Subject: Pocket eating set for our trail range

Hello,

We outfit walkers, scouts and canoe groups. Our customers carry loose cutlery and lose it, so we want one folding knife, fork and spoon set that rides in the pocket like a penknife. At the meal it must come apart: knife in one hand, fork in the other, and the spoon free for a companion.

We expect to sell 60,000 sets a year. To reach the shop price we have in mind, a set should cost us no more than 14 euros, finished. Folded, it has to fit our belt pouch, which is 115 x 30 x 30 mm inside, and it should weigh no more than 190 g.

The blade should stand at least 70 mm out of the handle and take 100 N on its edge, 30 mm out from the handle. Fork and spoon must each take 30 N pressed down on them. Each tool should open with a finger or thumbnail at 20 N or less, stay open while eating and stay shut in the pocket, and still do so after 10,000 openings. Points and cutting edge must be covered when folded.

The three must separate by hand, without tools, at a push of no more than 40 N, but never in the pocket. Please also let it open bottles: the usual crown cap on a 26 mm mouth, 32 mm across the skirt and 6 mm high.

It will get wet, greasy and sandy, be washed by hand in a stream and be dropped on rock. People must be able to find it in long grass. We also need a spot for our mark on the front, at least 5 mm across.

Which processes and suppliers you use is up to you.

Regards,
Purchasing, outdoor range

---

**Three handles that carry as one**

The brief asks for three tools in three hands, so each tool needs a handle of its own. Fork and spoon in one shared handle would save a plate, but then the companion gets no spoon. I build three thin folding units, each a tool and a backspring between two 1 mm liners, and put covers only on the two outside faces. Tools are 1.8 mm thick and springs 1.9 mm, so a unit is 3.9 mm thick. Three units, two gaps of 0.15 mm and two 3 mm covers make 18.0 mm. The handle is 101.6 mm long.

The units must hook together. A sliding dovetail needs a grooved plate at each of the two joints, at least 2 mm thick instead of 1 mm. One millimetre of steel over this outline weighs about 14 g, so two such plates take the 167 g set to 195 g, over the limit. I use headed studs in keyholes instead: four studs and some pierced holes. Heads are 5 mm, necks 3 mm, slots 3.2 mm and eyes 5.4 mm. A slide of 4 mm puts the head's centre 1.3 mm beyond the rim of the eye.

Two things hold the slide. A tongue cut in each of the fork's liners carries a dimple that clicks into the next unit. It should let go at about 24 N, an estimate to be tested. And the shut fork is the pocket lock: its cap-lifter hook lies about 0.4 mm in front of the forward stud heads, which sit in the fork's slot, so they cannot travel to their eyes. Open the fork and the outer units slide forward until the rear studs meet the springs' tails, with the heads centred in the eyes.

**Where the spoon's bowl goes**

The bowl is 36 x 23.4 mm. Between the spring and the belly of the handle there are only about 13 mm, so a bowl kept in a wider slot would hang 10 mm out and bring the folded height to 30 mm, with nothing left in the pouch. I crank the shank 7 mm sideways, so that the shut bowl cups over the back cover, 1.15 mm clear of it. The folded set is then 25.5 mm thick and about 25 mm high.

**One spring does four jobs**

A lock in each unit means another sprung catch and more fitting, three times over, and I doubt that 14 euros leaves room for that. The heavy load, 100 N on the edge, pushes the blade further open, not shut. So I choose a slip joint: one spring holds the tool open, holds it shut, and is the stop at both ends. The price also decides that all three springs are alike, all tools are of one thickness, and all six liners share one outline.

Each tang is square, with flats 4.5 mm from the pivot and R0.8 corners that lift the spring 1.2 mm on the way out and 1.5 mm near the open position. The spring is blanked with its tip 1.7 mm inside the tang, which is about 1.45 mm over the pivot. It rests on a centre pin 49 mm behind the pivot and is anchored 41 mm further back. With a mean depth of 5.8 mm, I = 31 mm⁴ and the rate is 3EI/(a²(a+b)) = 3 × 200,000 × 31/(49² × 90) ≈ 86 N/mm. That gives about 125 N at rest and 250 N on the high corner.

In the arm just before the centre pin the stress is 250 × 40/(1.9 × 6.2²/6) ≈ 820 MPa. At the edge of the pin hole I expect about 1000 MPa. Steel 420 at 48 HRC has a proof stress near 1300 MPa. With the pin 16 mm further forward, the same deflection would raise the bending moment at the pin by half, so the long arm stays. The spring swells to 7 mm round the hole.

For the edge load, 100 N at 37 mm from the pivot is 3.7 Nm. The blade's shoulder butts on the spring's end about 7 mm above the pivot, so the stop carries 530 N. On 1.9 x 1.8 mm of contact that is 155 MPa. The 2.9 mm pivot pin, in double shear, sees about 41 MPa.

**The tools**

All three are 420 stainless, blanked and hardened: blade 54 HRC, fork and spoon 52. The blade stands 80 mm out and is flat ground at 1.8° a side. Shut, its edge clears the spring by about 1 mm at the heel and 2.5 mm at the swelling, because a projection in front of the tang, the kick, lands on the spring first.

The fork turns 172°, where the others turn 170.5°. At 170.5° its outer point would stand about 1 mm out of the belly. Its neck is about 4 mm wide at the cap lifter. With 30 N at the tips, 64 mm away, the stress there is 30 × 64/(4 × 1.8²/6) ≈ 890 MPa, which the hardened steel carries. The lifter's throat is 6.6 mm high and 6 mm deep, for the 6 mm skirt. The spoon's shank sees about 600 MPa at its root with 30 N in the bowl.

**Liners and covers**

A load pressed down on fork or spoon pries the liners apart at the nose. I estimate that soft 304 would yield at about 24 N on the fork, so the liners are hard-rolled 301, which also stays flat and needs no furnace. Liners are blanked and pierced. Countersinks go at most 0.6 mm into the 1 mm plate, so pins finish flush and the bare faces slide.

Full steel covers would add about 43 g and bring the set to 210 g. I keep steel at the ends, where the handle lands on rock and the larger pins are headed, and use yellow acetal between, which shows up in grass and does not mind water. The scales are injection moulded, 3 mm thick at the crown, gated on the hidden back; a 4 mm hole in the outer liner takes the gate's stub. The four bolsters are metal-injection moulded 304. Their flat back is the parting face, the crown gives draft, and a peg and the pin's hole locate each on its liner. At 60,000 sets the moulds are worth having; milling four crowned pieces a set is not.

The customer's mark sits on a brass shield, cold headed with a 6.4 mm field. Its flange is trapped under the scale. Studs are cold headed and pins are cut and headed from wire. Nothing is bought in finished; we buy strip, wire and moulding material.

**Putting it together**

Bolsters are spot welded to the outer liners before any plastic is near. The shield goes into the front scale, and each scale is pinned between its bolsters. Each bare liner gets its stud. A unit is then stacked on its pivot pin with the spring loose; the rear pin goes in, a vice squeezes the spring home, and a pointed centre pin locks it. The pins are peened and dressed flush. With the fork open, the knife and spoon units are hooked on 4 mm forward and pushed home.

**Check against the brief**

- Pouch 115 x 30 x 30 mm: met, 101.6 x 25 x 25.5 mm.
- Mass 190 g: met, 167 g.
- Blade 70 mm: met, 80 mm.
- 100 N on the edge: the sums above allow it; to be tested.
- 30 N on fork and spoon: the tools carry it; the liners are to be tested.
- Opening at 20 N: to be tested. I estimate 11 N at the blade's nick and 15 N at the fork's neck; the spoon has the same spring and a longer lever at its bowl.
- Staying open and staying shut: to be tested; the spring alone does both.
- 10,000 openings: to be tested; the edge of the spring's centre hole decides it.
- Points and edge covered: met. The blade's point lies 0.9 mm inside the liners.
- Separation at 40 N: to be tested, estimate 24 N. In the pocket, the shut fork blocks it.
- Crown cap: the throat fits; the lift is to be tested.
- Mark 5 mm: met, 6.4 mm.
- Water, grease, sand, drops and long grass: materials and colour chosen for them; to be tested. The brass will tarnish. Taken off, the fork unit is all bare steel and easily lost in grass; it needs a coloured mark clear of the sliding faces, which isn't in the model yet.
- 14 euros: not costed; parts, moulds and assembly have to be priced before release. Shared springs, strip and outline, and having no locks, serve it.

Some weak spots stay open. There is no lock: the spring holds the open blade with about 125 N × 3.6 mm = 0.45 Nm, so some 5 N across the point, plus friction, starts to fold it. That can shut the edge on a finger, as on any penknife without a lock. I have to ask the buyer whether that will do; if not, the blade needs a catch. A hard squeeze on the shut blade's spine, about 90 N by estimate, could bring the edge down on the spring. To prevent it, the kick must land on a firm stop, such as a pin between the liners. With the set joined and the fork open, a thrust of roughly 48 N on the fork can slide the units; if eating trials reach that, the tongues must be set firmer, within the 40 N for separation. The bowl is small, about 1.4 ml level; a wider one would stand further out past the handle's edges. The tines are short at 21 mm. Whether both sizes suit is a question for the buyer too.

design.py (build123d, millimetres) builds the pieces and their assembly, and ends with product, the parts list, where each made piece names the folder of its shop programs. Its other words: bodies: what moves as one, the first standing still; joins: how the copies of a body hold; joints: a tree, each at 0 in the pose drawn; after: joints that move first; holds_by: the pair that keeps a setting, or hand, or load; stops: copies that meet at the end of a range; followers: pushed along until they touch; order: each copy with the way it comes from, and how far; show: about six seconds of the product at work; stands: false if it is held, hung or bolted down; flexes: a piece that bends as the hinge; limbs: a latch, tab or flap that bends as part of its piece; yearly: how many are made in a year; spec: the ratings, loads, sizes and flows of such a product.

FILE: design.py
"""Take-apart folding knife, fork and spoon: three slip-joint utensils coupled by studs in keyholes."""

from functools import cache
from math import acos, cos, degrees, radians, sin, tan

from build123d import *


# Handle: x runs from the nose to the tail, y from the belly to the back
LENGTH = 101.6
BACK = [(0.7, 7.2), (15, 8.1), (35, 9.3), (56, 10), (75, 9.4), (88, 8), (95, 6.4), (100, 2.3), (LENGTH, -3), (99.7, -8), (95.5, -11.3)]
REAR_BELLY = [BACK[-1], (70, -9.1), (45.6, -9.7)]
FRONT_BELLY = [REAR_BELLY[-1], (25, -7.1), (1, -6.4)]
NOSE = [FRONT_BELLY[-1], (0, 0.5), BACK[0]]
CORNERS = [(BACK[0], 1), (BACK[-1], 4), (REAR_BELLY[-1], 10), (FRONT_BELLY[-1], 1)]
LINER_T = 1

# Bolsters and scales
COVER_T = 3
# The crown: each height with the share by which the outline draws in there
CROWN = [(0, 0), (0.9, 0.03), (1.65, 0.11), (2.25, 0.24), (2.7, 0.45), (2.93, 0.68), (COVER_T, 0.88)]
NOSE_RUN, TAIL_RUN = 2, 9
FRONT_SEAM, REAR_SEAM, SEAM_GAP = 15.2, 88.5, 0.15
# A peg and the pin's hole locate each bolster on its liner; sizes are (peg, hole, height)
FRONT_PEG, REAR_PEG, PEG = (12, 4.5), (91.5, -6), (1.9, 2, 0.8)
SHIELD_AT, SHIELD_D, SHIELD_FIELD, SHIELD_RELIEF = (34.5, 0.5), 7.6, 6.4, 0.2
# The shield is pressed through the scale, and its flange is trapped between scale and liner
SHIELD_FLANGE_D, SHIELD_FLANGE_T, SHIELD_GRIP, SHIELD_ROOM = 9, 0.8, 0.1, 0.1
# Each scale is gated on its back; a hole in the outer liner takes the sprue's stub, so that the scale lies flat
SCALE_GATE_AT, GATE_RELIEF_D = (48, 0), 4

# Pins are spun into 90 degree countersinks and dressed flush; their sizes are (shank, hole, head)
END_PIN, CENTRE_PIN, SCALE_PIN, STUD_RIVET = (2.9, 3, 4.2), (2.4, 2.5, 3.2), (1.5, 1.6, 2.2), (1.9, 2, 2.8)
CENTRE, SCALE_PINS = (56, 6), [(22.5, -0.5), (80.2, -0.5)]
PIVOT, REAR = (7, -1.5), (97.3, -2)  # these pins pass through the bolsters; of the same steel, they vanish in the polish
FRAME_PINS = [(PIVOT, END_PIN), (CENTRE, CENTRE_PIN), (REAR, END_PIN)]

# Coupling: each bare liner has one stud and one keyhole. The front studs stand on the outer units, where the shut fork's
# hook locks them; the rear studs stand on the fork unit and meet the outer springs' tails just as the heads come free
FRONT_STUD, REAR_STUD, TRAVEL = (33, -1.3), (87, 1.3), 4
STUD_HEAD_D, STUD_HEAD_T, STUD_NECK_D, STUD_LEAD_IN = 5, 0.7, 3, 0.1
KEY_EYE_D, KEY_SLOT_W, STUD_PLAY = 5.4, 3.2, 0.15
# Detent: a tongue in each keyhole liner leans out to the next unit, and its dimple drops into a hole there. It is bent TONGUE_SET
# degrees further than it sits: a unit leaves it at 24 N, and the joined set bears a thrust of 48 N on the open fork
TONGUE_ROOT, TONGUE_L, TONGUE_W, TONGUE_SLIT, TONGUE_SET = (38, -2.5), 21, 4.5, 1.2, 0.6
DIMPLE_AT, DIMPLE_TOP, DIMPLE_H = (TONGUE_ROOT[0] + 18, TONGUE_ROOT[1]), 1.6, 0.4
DIMPLE_D = DIMPLE_TOP + 2 * DIMPLE_H

# Slip joint: each tool is drawn open, about its pivot
SWING, HALF_STOP = 170.5, 88.7
FORK_SWING = 172  # so far that all three points lie between the liners
FORK_POSE, SPOON_POSE = 42.8, HALF_STOP
TOOL_T, SIDE_PLAY, SPINE = 1.8, 0.1, 8.6
SPRING_T = TOOL_T + SIDE_PLAY
# The tang is square, and its two rounded corners lift the spring; the half stop is hollow and sits on both
TANG_FLAT, TANG_R, TANG_HOLLOW = 4.5, 0.8, 0.3
# The flats fall away, so that the spring bears on a corner and turns the tool against its stop
SHOULDER, TANG_RELIEF = (BACK[0][0] - PIVOT[0], 3.9), (-5, -4.4)
# A spring is drawn free, as it is blanked, with its tip PRELOAD inside the tang. Pinned, it lies flush with the back
# and presses with 125 N at rest and 255 N on a corner; its front arm moves as if it turned about FLEX_AT
PRELOAD, FLEX_AT = 1.7, (44.5, 6.5)
PRELOAD_ANGLE = degrees(PRELOAD / (FLEX_AT[0] - BACK[0][0]))
SPRING_SEAT, SPRING_TAIL = PIVOT[1] + TANG_FLAT, REAR_STUD[0] + TRAVEL + STUD_HEAD_D / 2
# Its inner edge as pinned, each corner with its radius; the swelling at the centre pin stays 2.5 clear of the shut blade
SPRING_INSIDE = [((BACK[0][0], SPRING_SEAT), 1.5), ((26, SPRING_SEAT), 10), ((32, 3.7), 10), ((47, 3.6), 10), ((53, 3), 10),
                 ((57.5, 3), 10), ((64, 3.7), 10), ((SPRING_TAIL, 4.3), 2.6), ((SPRING_TAIL, -3), 4), ((BACK[-1][0], -7), 4)]

# Blade
CLIP = [(-33, 6.8), (-50, 3), (-64, -0.9), (-87, -5.8)]
EDGE = [(-14.2, -6), (-62, -11.7), CLIP[-1]]
CHOIL, BLADE_KICK = (-13.3, -5.8), (-12.3, -10)
HEEL_T, GRIND_ANGLE, GRIND_TAPER = 0.5, 1.8, 0.1
EDGE_ANGLE, APEX_INSET = 20, 0.05  # the two bevels meet in an apex so far inside the blank's edge
NICK_AT, NICK_SLANT, NICK_R, NICK_LEAN = (-49.7, 0.8, -0.05), 14, 72, 20

# Fork; its hook and bowed neck lift the crown cap of a 26 mm bottle mouth
FORK_BACK = [(-16, 8.4), (-28, 7.8), (-37, 5.5), (-45, 1.4), (-51, 0.5), (-63.5, 1.3), (-75, -0.2), (-85.8, -3.7)]
FORK_FRONT = [(-83.5, -14.8), (-72, -13.4), (-60, -10.3), (-48, -5.6), (-40, -0.3), (-32, 3), (-21, 4.3)]
HOOK = [(-17.8, 3.2), (-16.7, 0.7), (-18, -1.8), (-20.3, -2.6), (-21.9, -2.3)]
HOOK_TIP, FORK_KICK = [HOOK[-1], (-22.8, -3.4), (-21.8, -4.9)], (-16.5, -12.5)
TINE_ROOT, TINE_SLANT, TINE_L = (-64.5, -5), 11.7, 21
GAP_AT, GAP_W, TINE_PITCH, TINE_TIP = 3, 2, 5.3, 0.7
POINT_T, POINT_ANGLE = 0.6, 4

# Spoon
NECK_BACK = [(-20, 8.2), (-28, 7.4), (-34, 5.2), (-44, 0.2), (-54, -5.1)]
NECK_FRONT = [(-52, -7.9), (-44.5, -3.6), (-36, 0.9), (-28, 3.4), (-18.4, 3.8)]
SPOON_KICK, NECK_BLENDS = (-15.5, -11.5), [((-50.5, -3.3), 14), ((-49, -6.3), 4)]
CRANK_FROM, CRANK_TO = -21.5, -37
CRANK, BOWL_DEPTH = 7, 4.5  # the shut bowl cups over the lower scale and clears it by 1
BOWL_AT, BOWL_SLANT, BOWL_L, BOWL_W, BOWL_RIM, BOWL_BLEND = (-65, -11.7), 20, 36, 23.4, 1, 1.5

# Heights in the stack, from the underside of the bowl
UNIT_T = SPRING_T + 2 * LINER_T
Z_SPOON, Z_FORK, Z_BLADE = (BOWL_DEPTH + CRANK + TOOL_T / 2 + k * (UNIT_T + STUD_PLAY) for k in range(3))
(SPOON_UNDER, SPOON_TOP), (FORK_UNDER, FORK_TOP), (KNIFE_UNDER, KNIFE_TOP) = ((z - UNIT_T / 2, z + UNIT_T / 2) for z in (Z_SPOON, Z_FORK, Z_BLADE))

ON_FLOOR = (Align.CENTER, Align.CENTER, Align.MIN)


def round_corners(sketch, corners):
    for point, radius in corners:
        fillet(sketch.vertices().sort_by_distance(Vector(point))[0], radius)


def turned(*profile):
    """A solid of revolution about z, from its (r, z) corners."""
    with BuildPart(mode=Mode.PRIVATE) as part:
        with BuildSketch(Plane.XZ):
            Polygon(*profile, align=None)
        revolve(axis=Axis.Z)
    return part.part


def opposite(part):
    """The piece of the other hand, for the other side of the handle."""
    return part.mirror(Plane.XY)


@cache
def handle_outline():
    with BuildSketch() as outline:
        with BuildLine():
            Spline(BACK)
            for arc in (REAR_BELLY, FRONT_BELLY, NOSE):
                ThreePointArc(arc)
        make_face()
        round_corners(outline, CORNERS)
    return outline.sketch


# Each liner's countersinks as (place, pin sizes, face), face 1 being the top, and its plain holes as (place, diameter)
OUTER_SINKS = [(at, SCALE_PIN, -1) for at in SCALE_PINS]
OUTER_HOLES = [*((at, hole) for at, (_, hole, _) in FRAME_PINS), (FRONT_PEG, PEG[1]), (REAR_PEG, PEG[1]), (SCALE_GATE_AT, GATE_RELIEF_D)]
STUD_SINKS = [(FRONT_STUD, STUD_RIVET, 1), *((*pin, -1) for pin in FRAME_PINS)]
STUD_HOLES = [((DIMPLE_AT[0] + slid, DIMPLE_AT[1]), DIMPLE_D) for slid in (0, TRAVEL)]  # the dimple clicks in at both ends of the slide
KEYHOLE_SINKS = [(REAR_STUD, STUD_RIVET, -1), *((*pin, 1) for pin in FRAME_PINS)]


def keyhole(stud, way):
    """The slot that holds a stud, and the eye that frees it: toward the nose (way -1) or the tail (1)."""
    x, y = stud
    with BuildSketch(mode=Mode.PRIVATE) as hole:
        with Locations((x + way * TRAVEL / 2, y)):
            SlotCenterToCenter(TRAVEL, KEY_SLOT_W)
        with Locations((x + way * TRAVEL, y)):
            Circle(KEY_EYE_D / 2)
    return hole.sketch


def keyhole_and_slit():
    """The front keyhole, and the slit round the detent's tongue."""
    with BuildSketch() as openings:
        with BuildLine():
            (x, y), side, reach = TONGUE_ROOT, (TONGUE_W + TONGUE_SLIT) / 2, TONGUE_L + TONGUE_SLIT / 2
            FilletPolyline((x, y + side), (x + reach, y + side), (x + reach, y - side), (x, y - side), radius=2)
            offset(amount=TONGUE_SLIT / 2)
        make_face()
        add(keyhole(FRONT_STUD, -1))
    return openings.sketch


def liner(sinks, holes=(), openings=None):
    with BuildPart() as part:
        with BuildSketch():
            add(handle_outline())
            for at, d in holes:
                with Locations(at):
                    Circle(d / 2, mode=Mode.SUBTRACT)
            if openings:
                add(openings, mode=Mode.SUBTRACT)
        extrude(amount=LINER_T / 2, both=True)
        for at, (_, hole, head), face in sinks:
            with Locations(Plane((*at, face * LINER_T / 2), z_dir=(0, 0, face))):
                CounterSinkHole(hole / 2, head / 2, counter_sink_angle=90)
    return part.part


def make_knife_outer_liner():
    return liner(OUTER_SINKS, OUTER_HOLES)


def make_spoon_outer_liner():
    return opposite(make_knife_outer_liner())


def make_knife_stud_liner():
    return liner(STUD_SINKS, STUD_HOLES, keyhole(REAR_STUD, 1))


def make_spoon_stud_liner():
    return opposite(make_knife_stud_liner())


# The tongue's lean, and two corners of a box that holds it alone
TONGUE_SLOPE = STUD_PLAY / TONGUE_L
TONGUE_BOX = [Vector(TONGUE_ROOT) + (reach, side * (TONGUE_W / 2 + 0.1), side * 2 * LINER_T) for reach, side in ((0, -1), (TONGUE_L + 0.1, 1))]


def make_upper_keyhole_liner():
    plate = liner(KEYHOLE_SINKS, openings=keyhole_and_slit())
    room = Pos(TONGUE_BOX[0]) * Box(*(TONGUE_BOX[1] - TONGUE_BOX[0]), align=Align.MIN)
    with BuildPart() as tongue:
        add(plate & room)
        for face, mode in ((1, Mode.ADD), (-1, Mode.SUBTRACT)):  # the embossed dimple
            with Locations((*DIMPLE_AT, face * LINER_T / 2)):
                Cone(DIMPLE_D / 2, DIMPLE_TOP / 2, DIMPLE_H, align=ON_FLOOR, mode=mode)
    lean = Matrix([[1, 0, 0, 0], [0, 1, 0, 0], [TONGUE_SLOPE, 0, 1, -TONGUE_SLOPE * TONGUE_ROOT[0]]])
    return plate - room + tongue.part.transform_geometry(lean)


def make_lower_keyhole_liner():
    return opposite(make_upper_keyhole_liner())


@cache
def cover():
    """The crowned side of the handle, which two bolsters and a scale share."""
    contours = []
    for height, share in CROWN:
        drawn_in = Matrix([[1 - share * (NOSE_RUN + TAIL_RUN) / LENGTH, 0, 0, share * NOSE_RUN],
                           [0, 1 - share, 0, 0],
                           [0, 0, 1, height]])
        contours.append(handle_outline().face().transform_geometry(drawn_in).outer_wire())
    return Solid.make_loft(contours)


def crown_height(at):
    return max(point.Z for point, _ in cover().find_intersection_points(Axis((*at, 0), (0, 0, 1))))


def sunk(d, head, top):
    """The (r, z) corners of a shank that opens to a head at height top, and on past it."""
    return (d / 2, top - (head - d) / 2), (head / 2 + 1, top + 1), (0, top + 1)


def pin_seat(at, sizes):
    """A pin's hole through the cover, countersunk in the crown."""
    _, hole, head = sizes
    return Pos(at) * turned((0, 0), (hole / 2, 0), *sunk(hole, head, crown_height(at)))


def bolster(seam, keep, pin_at, peg_at):
    """The cover beyond a seam."""
    with BuildPart() as part:
        add(cover())
        split(bisect_by=Plane.YZ.offset(seam), keep=keep)
        add(pin_seat(pin_at, END_PIN), mode=Mode.SUBTRACT)
        with BuildSketch(), Locations(peg_at):
            Circle(PEG[0] / 2)
        extrude(amount=-PEG[2])
    return part.part


def make_upper_front_bolster():
    return bolster(FRONT_SEAM, Keep.BOTTOM, PIVOT, FRONT_PEG)


def make_lower_front_bolster():
    return opposite(make_upper_front_bolster())


def make_upper_rear_bolster():
    return bolster(REAR_SEAM, Keep.TOP, REAR, REAR_PEG)


def make_lower_rear_bolster():
    return opposite(make_upper_rear_bolster())


SCALE_HOLES = [(CENTRE, CENTRE_PIN), *((at, SCALE_PIN) for at in SCALE_PINS)]


def plain_scale():
    with BuildPart() as part:
        add(cover())
        split(bisect_by=Plane.YZ.offset(FRONT_SEAM + SEAM_GAP), keep=Keep.TOP)
        split(bisect_by=Plane.YZ.offset(REAR_SEAM - SEAM_GAP), keep=Keep.BOTTOM)
        for hole in SCALE_HOLES:
            add(pin_seat(*hole), mode=Mode.SUBTRACT)
    return part.part


def shield_seat(height):
    r, wide, deep = (SHIELD_D - SHIELD_GRIP) / 2, SHIELD_FLANGE_D / 2 + SHIELD_ROOM, SHIELD_FLANGE_T + SHIELD_ROOM
    return Pos(SHIELD_AT) * turned((0, 0), (wide, 0), (wide, deep), (r, deep), (r, height), (0, height))


def make_upper_scale():
    with BuildPart() as part:
        add(plain_scale())
        add(shield_seat(COVER_T), mode=Mode.SUBTRACT)
    return part.part


def make_lower_scale():
    return opposite(plain_scale())  # its face has no shield


def shield_profile():
    """The (r, z) corners of a flanged plug whose field is coined down inside a rim; the rim's bevel leads it into the scale."""
    flange, r, field, floor = SHIELD_FLANGE_D / 2, SHIELD_D / 2, SHIELD_FIELD / 2, COVER_T - SHIELD_RELIEF
    return [(0, 0), (flange, 0), (flange, SHIELD_FLANGE_T), (r, SHIELD_FLANGE_T), (r, floor),
            (r - SHIELD_RELIEF, COVER_T), (field, COVER_T), (field, floor), (0, floor)]


def make_shield():
    return turned(*shield_profile())


def free(point):
    """Where a point of the pinned spring lies while the spring is free."""
    arm = Vector(point) - Vector(FLEX_AT)
    return Vector(FLEX_AT) + arm.rotate(Axis.Z, PRELOAD_ANGLE if arm.X < 0 else 0)


@cache
def spring_outline():
    """The rear pin anchors it, the centre pin is its fulcrum, the front arm presses the tang and its end is the open stop."""
    corners = [(free(point), radius) for point, radius in [(BACK[0], 0.8), *SPRING_INSIDE, (BACK[-1], 1)]]
    with BuildSketch() as outline:
        with BuildLine():
            Spline([free(point) for point in BACK])
            Polyline([point for point, _ in corners])
        make_face()
        round_corners(outline, corners)
        for at, (_, hole, _) in FRAME_PINS[1:]:
            with Locations(at):
                Circle(hole / 2, mode=Mode.SUBTRACT)
    return outline.sketch


def make_backspring():
    with BuildPart() as part:
        extrude(spring_outline(), amount=SPRING_T / 2, both=True)
    return part.part


def kick(xs, swing=SWING):
    """The points of a tool's underside that land on the spring and stop the tool when it is shut."""
    return [(x, (TANG_FLAT - x * sin(radians(swing))) / cos(radians(swing))) for x in xs]


TANG_CORNERS = [(SHOULDER, 1.6), (TANG_RELIEF, 5)]


def cam_corner(first, second):
    """The ends of the corner between the flats on which the spring lies at these two angles of the tool."""
    centre = Vector(0, (TANG_FLAT - TANG_R) / cos(radians(first - second) / 2)).rotate(Axis.Z, -(first + second) / 2)
    return [centre + Vector(0, TANG_R).rotate(Axis.Z, -angle) for angle in (first, second)]


def tang(start, kick_xs, end, swing=SWING):
    """The lines from start over the kick, the three flats (shut, half stop, open) and the shoulder, to end on the spine."""
    shut, opened = cam_corner(swing, HALF_STOP), cam_corner(HALF_STOP, 0)
    Polyline(start, *kick(kick_xs, swing), TANG_RELIEF, shut[0])
    RadiusArc(*shut, -TANG_R)
    SagittaArc(shut[1], opened[0], TANG_HOLLOW)
    RadiusArc(*opened, -TANG_R)
    Polyline(opened[1], SHOULDER, (SHOULDER[0], SPINE), end)


@cache
def edge_path():
    """The cutting edge from the plunge: straight, belly, and a run-out past the point."""
    with BuildLine() as path:
        straight = Line(EDGE[:2])
        belly = TangentArc(EDGE[1:], tangent=straight % 1)
        Line(belly @ 1, belly @ 1 + (belly % 1) * 2)
    return path.wire()


@cache
def blade_outline():
    edge = edge_path().order_edges()[:2]
    with BuildSketch() as outline:
        with BuildLine():
            tang(CHOIL, BLADE_KICK, CLIP[0])
            Spline(CLIP)
            add(edge)
            Line(EDGE[0], CHOIL)
        make_face()
        round_corners(outline, [*TANG_CORNERS, (CLIP[0], 20), (CHOIL, 0.8), (kick(BLADE_KICK)[0], 1)])
        Circle(END_PIN[1] / 2, mode=Mode.SUBTRACT)
    return outline.sketch


def flank(side):
    """The plane of the flat grind on the top (1) or the underside (-1); x runs along the edge, and is 0 at the plunge."""
    slant = (Vector(EDGE[0]) - Vector(EDGE[1])).get_angle(Vector(1, 0))
    return Pos(*EDGE[0], side * HEEL_T / 2) * Rot(Z=slant) * Rot(side * GRIND_ANGLE, -side * GRIND_TAPER, 0)


def make_blade():
    path, wide = edge_path(), 3
    with BuildPart() as part:
        extrude(blade_outline(), amount=TOOL_T / 2, both=True)
        for side, above in ((1, Align.MIN), (-1, Align.MAX)):
            with Locations(flank(side)):
                Box(90, 50, TOOL_T, align=(Align.MAX, Align.CENTER, above), mode=Mode.SUBTRACT)
        with BuildSketch(Plane(path @ 0, x_dir=(path % 0).rotate(Axis.Z, -90), z_dir=path % 0)):  # edge bevel, both sides
            Polygon((-1, 0), (APEX_INSET, 0), (APEX_INSET + wide, wide * tan(radians(EDGE_ANGLE))), (-1, TOOL_T), align=None)
            mirror(about=Plane.XZ)
        sweep(path=path, mode=Mode.SUBTRACT)
        with Locations(Pos(NICK_AT) * Rot(Z=NICK_SLANT) * Rot(X=-NICK_LEAN) * Pos(Z=NICK_R) * Rot(X=90)):  # nail nick
            Cylinder(NICK_R, 4, align=ON_FLOOR, mode=Mode.SUBTRACT)
    return part.part


TINES = Pos(TINE_ROOT) * Rot(Z=180 + TINE_SLANT)


@cache
def fork_outline():
    with BuildSketch() as gaps:
        with BuildLine():
            sides = Polyline((0, GAP_AT - GAP_W / 2), (TINE_L, TINE_TIP / 2), (TINE_L, TINE_PITCH - TINE_TIP / 2), (0, GAP_AT + GAP_W / 2))
            TangentArc(sides @ 1, sides @ 0, tangent=sides % 1)
        make_face()
        mirror(about=Plane.XZ)
    with BuildSketch() as outline:
        with BuildLine():
            tang(HOOK_TIP[-1], FORK_KICK, FORK_BACK[0], FORK_SWING)
            Spline(FORK_BACK)
            Line(FORK_BACK[-1], FORK_FRONT[0])
            Spline(FORK_FRONT + HOOK)
            ThreePointArc(HOOK_TIP)
        make_face()
        round_corners(outline, [*TANG_CORNERS, *zip(kick(FORK_KICK, FORK_SWING), (6, 20))])
        Circle(END_PIN[1] / 2, mode=Mode.SUBTRACT)
        add(TINES * gaps.sketch, mode=Mode.SUBTRACT)
    return outline.sketch


def make_fork():
    with BuildPart() as part:
        extrude(fork_outline(), amount=TOOL_T / 2, both=True)
        for side, keep in ((1, Keep.BOTTOM), (-1, Keep.TOP)):  # the tines are ground thin toward their tips
            split(bisect_by=Plane(TINES * Pos(TINE_L, 0, side * POINT_T / 2) * Rot(Y=side * POINT_ANGLE)), keep=keep)
    return part.part


@cache
def spoon_outline():
    with BuildSketch() as outline:
        with BuildLine():
            tang(NECK_FRONT[-1], SPOON_KICK, NECK_BACK[0])
            Spline(NECK_BACK)
            Line(NECK_BACK[-1], NECK_FRONT[0])
            Spline(NECK_FRONT)
        make_face()
        with Locations(BOWL_AT):
            Ellipse(BOWL_L / 2, BOWL_W / 2, rotation=BOWL_SLANT + 180)
        round_corners(outline, [*TANG_CORNERS, *NECK_BLENDS, (NECK_FRONT[-1], 2), *zip(kick(SPOON_KICK), (1.5, 10))])
        Circle(END_PIN[1] / 2, mode=Mode.SUBTRACT)
    return outline.sketch

@cache
def spoon_form(depth):
    """All that lies under the spoon's top face (depth 0) or under its underside (depth TOOL_T): the crank and the dish."""
    top = TOOL_T / 2 - depth
    bend_r = ((CRANK_FROM - CRANK_TO) ** 2 + CRANK**2) / (4 * CRANK)
    half_l, half_w = BOWL_L / 2 - BOWL_RIM, BOWL_W / 2 - BOWL_RIM
    dish_r = (half_w**2 + BOWL_DEPTH**2) / (2 * BOWL_DEPTH)
    dish = Plane(Pos(*BOWL_AT, TOOL_T / 2 - CRANK - BOWL_DEPTH + dish_r) * Rot(Z=BOWL_SLANT) * Rot(X=90))
    with BuildPart(mode=Mode.PRIVATE) as form:
        with BuildSketch(Plane.XZ):
            with BuildLine():
                down = JernArc((CRANK_FROM, top), (-1, 0), bend_r + top, degrees(acos(1 - CRANK / 2 / bend_r)))
                up = TangentArc(down @ 1, (CRANK_TO, top - CRANK), tangent=down % 1)
                Polyline(up @ 1, (-100, top - CRANK), (-100, -25), (20, -25), (20, top), down @ 0)
            make_face()
        extrude(amount=35, both=True)
        with BuildSketch(dish):
            Ellipse(half_l * dish_r / half_w + depth, dish_r + depth)
            split(bisect_by=Plane.XZ, keep=Keep.BOTTOM)
        revolve(axis=Axis(dish.origin, dish.x_dir), mode=Mode.SUBTRACT)
        fillet(form.faces().filter_by(Plane.XY).sort_by(Axis.Z)[1].inner_wires()[0].edges(), BOWL_BLEND + TOOL_T - depth)
    return form.part


def make_spoon():
    with BuildPart() as part:
        extrude(spoon_outline(), amount=20, both=True)
        add(spoon_form(0), mode=Mode.INTERSECT)
        add(spoon_form(TOOL_T), mode=Mode.SUBTRACT)
    return part.part


def pin_head(sizes):
    """The (r, z) corners of a countersunk head on z = 0."""
    d, _, head = sizes
    return [(0, 0), (head / 2, 0), (d / 2, (head - d) / 2)]


def pin(sizes, length):
    head = pin_head(sizes)
    return turned(*head, *((r, length - z) for r, z in reversed(head)))


def make_frame_pin():
    return pin(END_PIN, UNIT_T)


def make_fork_centre_pin():
    return pin(CENTRE_PIN, UNIT_T)


def make_scale_pin():
    return pin(SCALE_PIN, LINER_T + COVER_T)


def dressed_pin(at, sizes):
    """From the bare liner on z = 0 through an outer unit; the outer head is dressed to the crown."""
    d, _, head = sizes
    proud = Pos(Z=1) * Cylinder(head, COVER_T + 1, align=ON_FLOOR) - Pos(-Vector(at)) * cover()
    return turned(*pin_head(sizes), *sunk(d, head, UNIT_T + crown_height(at))) - Pos(Z=UNIT_T) * proud


def make_knife_pivot_pin():
    return dressed_pin(PIVOT, END_PIN)


def make_spoon_pivot_pin():
    return opposite(make_knife_pivot_pin())


def make_knife_centre_pin():
    return dressed_pin(CENTRE, CENTRE_PIN)


def make_spoon_centre_pin():
    return opposite(make_knife_centre_pin())


def make_knife_rear_pin():
    return dressed_pin(REAR, END_PIN)


def make_spoon_rear_pin():
    return opposite(make_knife_rear_pin())


def stud_head():
    """The (r, z) corners of a stud's head, neck and shoulder, which lies on z = 0."""
    under, r = -LINER_T - STUD_PLAY, STUD_HEAD_D / 2
    return [(0, under - STUD_HEAD_T), (r, under - STUD_HEAD_T), (r, under - STUD_LEAD_IN), (r - 2 * STUD_LEAD_IN, under),
            (STUD_NECK_D / 2, under), (STUD_NECK_D / 2, 0), (STUD_RIVET[0] / 2, 0)]


def make_stud():
    return turned(*stud_head(), *((r, LINER_T - z) for r, z in reversed(pin_head(STUD_RIVET))))


if __name__ == "__main__":
    backspring, stud, scale_pin, frame_pin = make_backspring(), make_stud(), make_scale_pin(), make_frame_pin()
    head_up = Rot(X=180)
    assembly = Compound(children=[
        Pos(*PIVOT, Z_BLADE) * make_blade(),  # Blade-1
        Pos(*PIVOT, Z_FORK) * Rot(Z=FORK_POSE) * make_fork(),  # Fork-1
        Pos(*PIVOT, Z_SPOON) * Rot(Z=SPOON_POSE) * make_spoon(),  # Spoon-1
        *[Pos(Z=z) * backspring for z in (Z_BLADE, Z_FORK, Z_SPOON)],  # Backspring
        Pos(Z=KNIFE_TOP - LINER_T / 2) * make_knife_outer_liner(),  # Knife outer liner-1
        Pos(Z=KNIFE_UNDER + LINER_T / 2) * make_knife_stud_liner(),  # Knife stud liner-1
        Pos(Z=FORK_TOP - LINER_T / 2) * make_upper_keyhole_liner(),  # Upper keyhole liner-1
        Pos(Z=FORK_UNDER + LINER_T / 2) * make_lower_keyhole_liner(),  # Lower keyhole liner-1
        Pos(Z=SPOON_TOP - LINER_T / 2) * make_spoon_stud_liner(),  # Spoon stud liner-1
        Pos(Z=SPOON_UNDER + LINER_T / 2) * make_spoon_outer_liner(),  # Spoon outer liner-1
        Pos(Z=KNIFE_TOP) * make_upper_front_bolster(),  # Upper front bolster-1
        Pos(Z=KNIFE_TOP) * make_upper_rear_bolster(),  # Upper rear bolster-1
        Pos(Z=KNIFE_TOP) * make_upper_scale(),  # Upper scale-1
        Pos(Z=SPOON_UNDER) * make_lower_front_bolster(),  # Lower front bolster-1
        Pos(Z=SPOON_UNDER) * make_lower_rear_bolster(),  # Lower rear bolster-1
        Pos(Z=SPOON_UNDER) * make_lower_scale(),  # Lower scale-1
        Pos(*SHIELD_AT, KNIFE_TOP) * make_shield(),  # Shield-1
        *[Pos(*at, KNIFE_TOP + COVER_T) * head_up * scale_pin for at in SCALE_PINS],  # Scale pin
        *[Pos(*at, SPOON_UNDER - COVER_T) * scale_pin for at in SCALE_PINS],  # Scale pin
        Pos(*FRONT_STUD, KNIFE_UNDER) * stud,  # Stud-1
        Pos(*REAR_STUD, FORK_TOP) * head_up * stud,  # Stud-2
        Pos(*FRONT_STUD, SPOON_TOP) * head_up * stud,  # Stud-3
        Pos(*REAR_STUD, FORK_UNDER) * stud,  # Stud-4
        *[Pos(*at, FORK_UNDER) * frame_pin for at in (PIVOT, REAR)],  # Frame pin
        Pos(*CENTRE, FORK_UNDER) * make_fork_centre_pin(),  # Fork centre pin-1
        Pos(*PIVOT, KNIFE_UNDER) * make_knife_pivot_pin(),  # Knife pivot pin-1
        Pos(*CENTRE, KNIFE_UNDER) * make_knife_centre_pin(),  # Knife centre pin-1
        Pos(*REAR, KNIFE_UNDER) * make_knife_rear_pin(),  # Knife rear pin-1
        Pos(*PIVOT, SPOON_TOP) * make_spoon_pivot_pin(),  # Spoon pivot pin-1
        Pos(*CENTRE, SPOON_TOP) * make_spoon_centre_pin(),  # Spoon centre pin-1
        Pos(*REAR, SPOON_TOP) * make_spoon_rear_pin(),  # Spoon rear pin-1
    ])


def made(material, finish, *names, **more):
    return {name: {"folder": name.lower().replace(" ", "_"), "material": material, "finish": finish, **more} for name in names}


def put(copies, way):
    return {"put": copies, "from": [0, 0, way], "travel": 20}


def stack(plate, stud, end_pins, tool, spring, top, centre_pin, way):
    """A unit is stacked on the pivot pin of a bare liner, with the spring lying loose and clear of the tang.
    The rear pin catches the spring's tail, a vice squeezes it home, and the pointed centre pin locks it there."""
    return [put([plate], way), put([stud], -way), put(end_pins[:1], -way), put([spring], way), {**put([tool], way), "aside": {spring: [0, 4, 0]}},
            put([top], way), put(end_pins[1:], -way), put([centre_pin], -way)]


def outer_unit(unit, side, way, tool, spring, stud, numbers):
    """Copies, joins and steps of the knife or the spoon unit; way points to its scale."""
    outer, inner, centre, scale = f"{unit} outer liner-1", f"{unit} stud liner-1", f"{unit} centre pin-1", f"{side} scale-1"
    bolsters, pins = [f"{side} {end} bolster-1" for end in ("front", "rear")], [f"{unit} {end} pin-1" for end in ("pivot", "rear")]
    scale_pins, shield = [f"Scale pin-{n}" for n in numbers], ["Shield-1"] if way > 0 else []
    rivets = [*zip(pins, bolsters), (centre, scale), *((p, inner) for p in (*pins, centre, stud)),
              *((p, piece) for p in scale_pins for piece in (scale, outer))]
    # The bolsters are spot welded. Pins, bolsters, scale and spring are buffed flush together once the unit is riveted
    joins = [*([b, outer, "weld"] for b in bolsters), *([s, scale, "press"] for s in shield), *([*pair, "stake"] for pair in rivets)]
    steps = [{"group": f"{unit} scale", "steps": [put([scale], way), *(put([s], -way) for s in shield)]},
             {"group": f"{unit} cover", "steps": [put([outer], way), put(bolsters, way), put([f"@{unit} scale"], way), put(scale_pins, way)]},
             {"group": unit, "steps": stack(inner, stud, pins, tool, spring, f"@{unit} cover", centre, way)}]
    return [outer, inner, centre, scale, stud, *bolsters, *pins, *scale_pins, *shield], joins, steps


knife_copies, knife_joins, knife_steps = outer_unit("Knife", "Upper", 1, "Blade-1", "Backspring-1", "Stud-1", (1, 2))
spoon_copies, spoon_joins, spoon_steps = outer_unit("Spoon", "Lower", -1, "Spoon-1", "Backspring-3", "Stud-3", (3, 4))
fork_pins = ["Frame pin-1", "Frame pin-2", "Fork centre pin-1"]
upper_plate, lower_plate = "Upper keyhole liner-1", "Lower keyhole liner-1"
tools = [("blade", "Blade-1", "knife unit", "Backspring-1", Z_BLADE, (0, SWING)),
         ("fork", "Fork-1", "fork unit", "Backspring-2", Z_FORK, (-FORK_POSE, FORK_SWING - FORK_POSE)),
         ("spoon", "Spoon-1", "spoon unit", "Backspring-3", Z_SPOON, (-SPOON_POSE, SWING - SPOON_POSE))]
# Each coupling: its unit, the way to it, its height, the liners of the detent, and the rear stud with the spring that stops it
couplings = [("knife", 1, FORK_TOP, [upper_plate, "Knife stud liner-1"], ["Stud-2", "Backspring-1"]),
             ("spoon", -1, FORK_UNDER, [lower_plate, "Spoon stud liner-1"], ["Stud-4", "Backspring-3"])]

product = {
    "name": "Folding knife, fork and spoon",
    "yearly": 60000,
    "pieces": {
        **made("stainless steel 420", "polished stainless steel", "Blade", "Fork", "Spoon"),
        **made("stainless steel 420", "stainless steel", "Backspring"),
        # a side load on a tool pries at the liners, so they are cut from hard-rolled strip, which stays flat and needs no furnace
        **made("stainless spring steel 301", "stainless steel", "Knife outer liner", "Knife stud liner", "Upper keyhole liner",
               "Lower keyhole liner", "Spoon stud liner", "Spoon outer liner"),
        **made("stainless steel 304", "polished stainless steel", "Upper front bolster", "Upper rear bolster", "Lower front bolster", "Lower rear bolster"),
        **made("acetal (POM)", "#ecba30 plastic", "Upper scale", "Lower scale"),
        **made("brass C260", "brass", "Shield"),
        **made("brass C260", "brass", "Scale pin", set=True),
        **made("stainless steel 304", "polished stainless steel", "Stud", "Frame pin", "Fork centre pin", "Knife pivot pin", "Knife centre pin",
               "Knife rear pin", "Spoon pivot pin", "Spoon centre pin", "Spoon rear pin", set=True),
    },
    "bodies": {"fork unit": [upper_plate, lower_plate, "Stud-2", "Stud-4", *fork_pins],
               "knife unit": knife_copies, "spoon unit": spoon_copies,
               **{name: [tool] for name, tool, *_ in tools}, **{f"{name} spring": [spring] for name, _, _, spring, *_ in tools}},
    "joins": [*knife_joins, *spoon_joins, *([p, plate, "stake"] for p in fork_pins for plate in (upper_plate, lower_plate)),
              ["Stud-2", upper_plate, "stake"], ["Stud-4", lower_plate, "stake"]],
    "joints": [
        # At the end of its slide a unit stands with its stud heads in the eyes, and is lifted off sideways
        *({"name": f"{name} slide", "type": "slide", "on": "fork unit", "moves": f"{name} unit", "at": [*FRONT_STUD, z], "axis": [-1, 0, 0],
           "range": [0, TRAVEL], "after": {"fork": -FORK_POSE}, "holds_by": detent} for name, _, z, detent, _ in couplings),
        *({"name": name, "type": "hinge", "on": unit, "moves": name, "at": [*PIVOT, z], "axis": [0, 0, 1],
           "range": list(ends), "holds_by": [spring, tool]} for name, tool, unit, spring, z, ends in tools),
        *({"name": f"{name} spring", "type": "hinge", "on": unit, "moves": f"{name} spring", "at": [*REAR, z], "axis": [0, 0, -1],
           "range": [0, 1.9], "flexes": spring} for name, _, unit, spring, z, _ in tools),
    ],
    "limbs": [{"name": f"{name} detent", "of": detent[0], "box": [list(corner) for corner in TONGUE_BOX],
               "at": [*TONGUE_ROOT, z - way * LINER_T / 2], "axis": [0, way, 0], "range": [0, 1.4]} for name, way, z, detent, _ in couplings],
    "followers": [*({"joint": f"{name} spring", "between": [spring, tool], "toward": -1} for name, tool, _, spring, *_ in tools),
                  *({"joint": f"{name} detent", "between": [f"{name} detent", detent[1]], "toward": -1} for name, _, _, detent, _ in couplings)],
    "stops": [*({"joint": name, "at": at, "between": [tool, spring]} for name, tool, _, spring, _, ends in tools for at in ends),
              *({"joint": f"{name} slide", "at": at, "between": pair} for name, _, _, detent, end in couplings
                for at, pair in ((0, [end[0], detent[1]]), (TRAVEL, end)))],
    "order": [
        *knife_steps, *spoon_steps, {"group": "Fork top", "steps": [put([upper_plate], 1), put(["Stud-2"], 1)]},
        *stack(lower_plate, "Stud-4", fork_pins[:2], "Fork-1", "Backspring-2", "@Fork top", fork_pins[2], 1),
        *({"put": [f"@{unit}"], "path": [[-TRAVEL, 0, 0], [0, 0, 20 * way]]} for unit, way in (("Knife", 1), ("Spoon", -1))),
    ],
    "show": [
        {"move": {"blade": SWING, "fork": FORK_SWING - FORK_POSE, "spoon": SWING - SPOON_POSE}, "seconds": 2},
        {"move": {"blade": 0, "fork": -FORK_POSE, "spoon": -SPOON_POSE}, "seconds": 2},
        {"move": {"knife slide": TRAVEL, "spoon slide": TRAVEL}, "seconds": 0.7},
        {"move": {"knife slide": 0, "spoon slide": 0}, "seconds": 0.5},
        {"move": {"fork": 0, "spoon": 0}, "seconds": 1},
    ],
    "stands": False,
    "spec": {
        "grams": 167,
        "work": [{"drive": name, "by": "finger", "out": name, "travel": shut - opened} for name, *_, (opened, shut) in tools],
        "loads": [{"on": "Blade-1", "newtons": 100, "way": [0, 1, 0], "at": [-30, -10, Z_BLADE]},
                  {"on": "Fork-1", "newtons": 30, "way": [0, 0, -1], "at": [-45, -60, Z_FORK]},
                  {"on": "Spoon-1", "newtons": 30, "way": [0, 0, -1], "at": [16, -68, TOOL_T]}],
    },
}
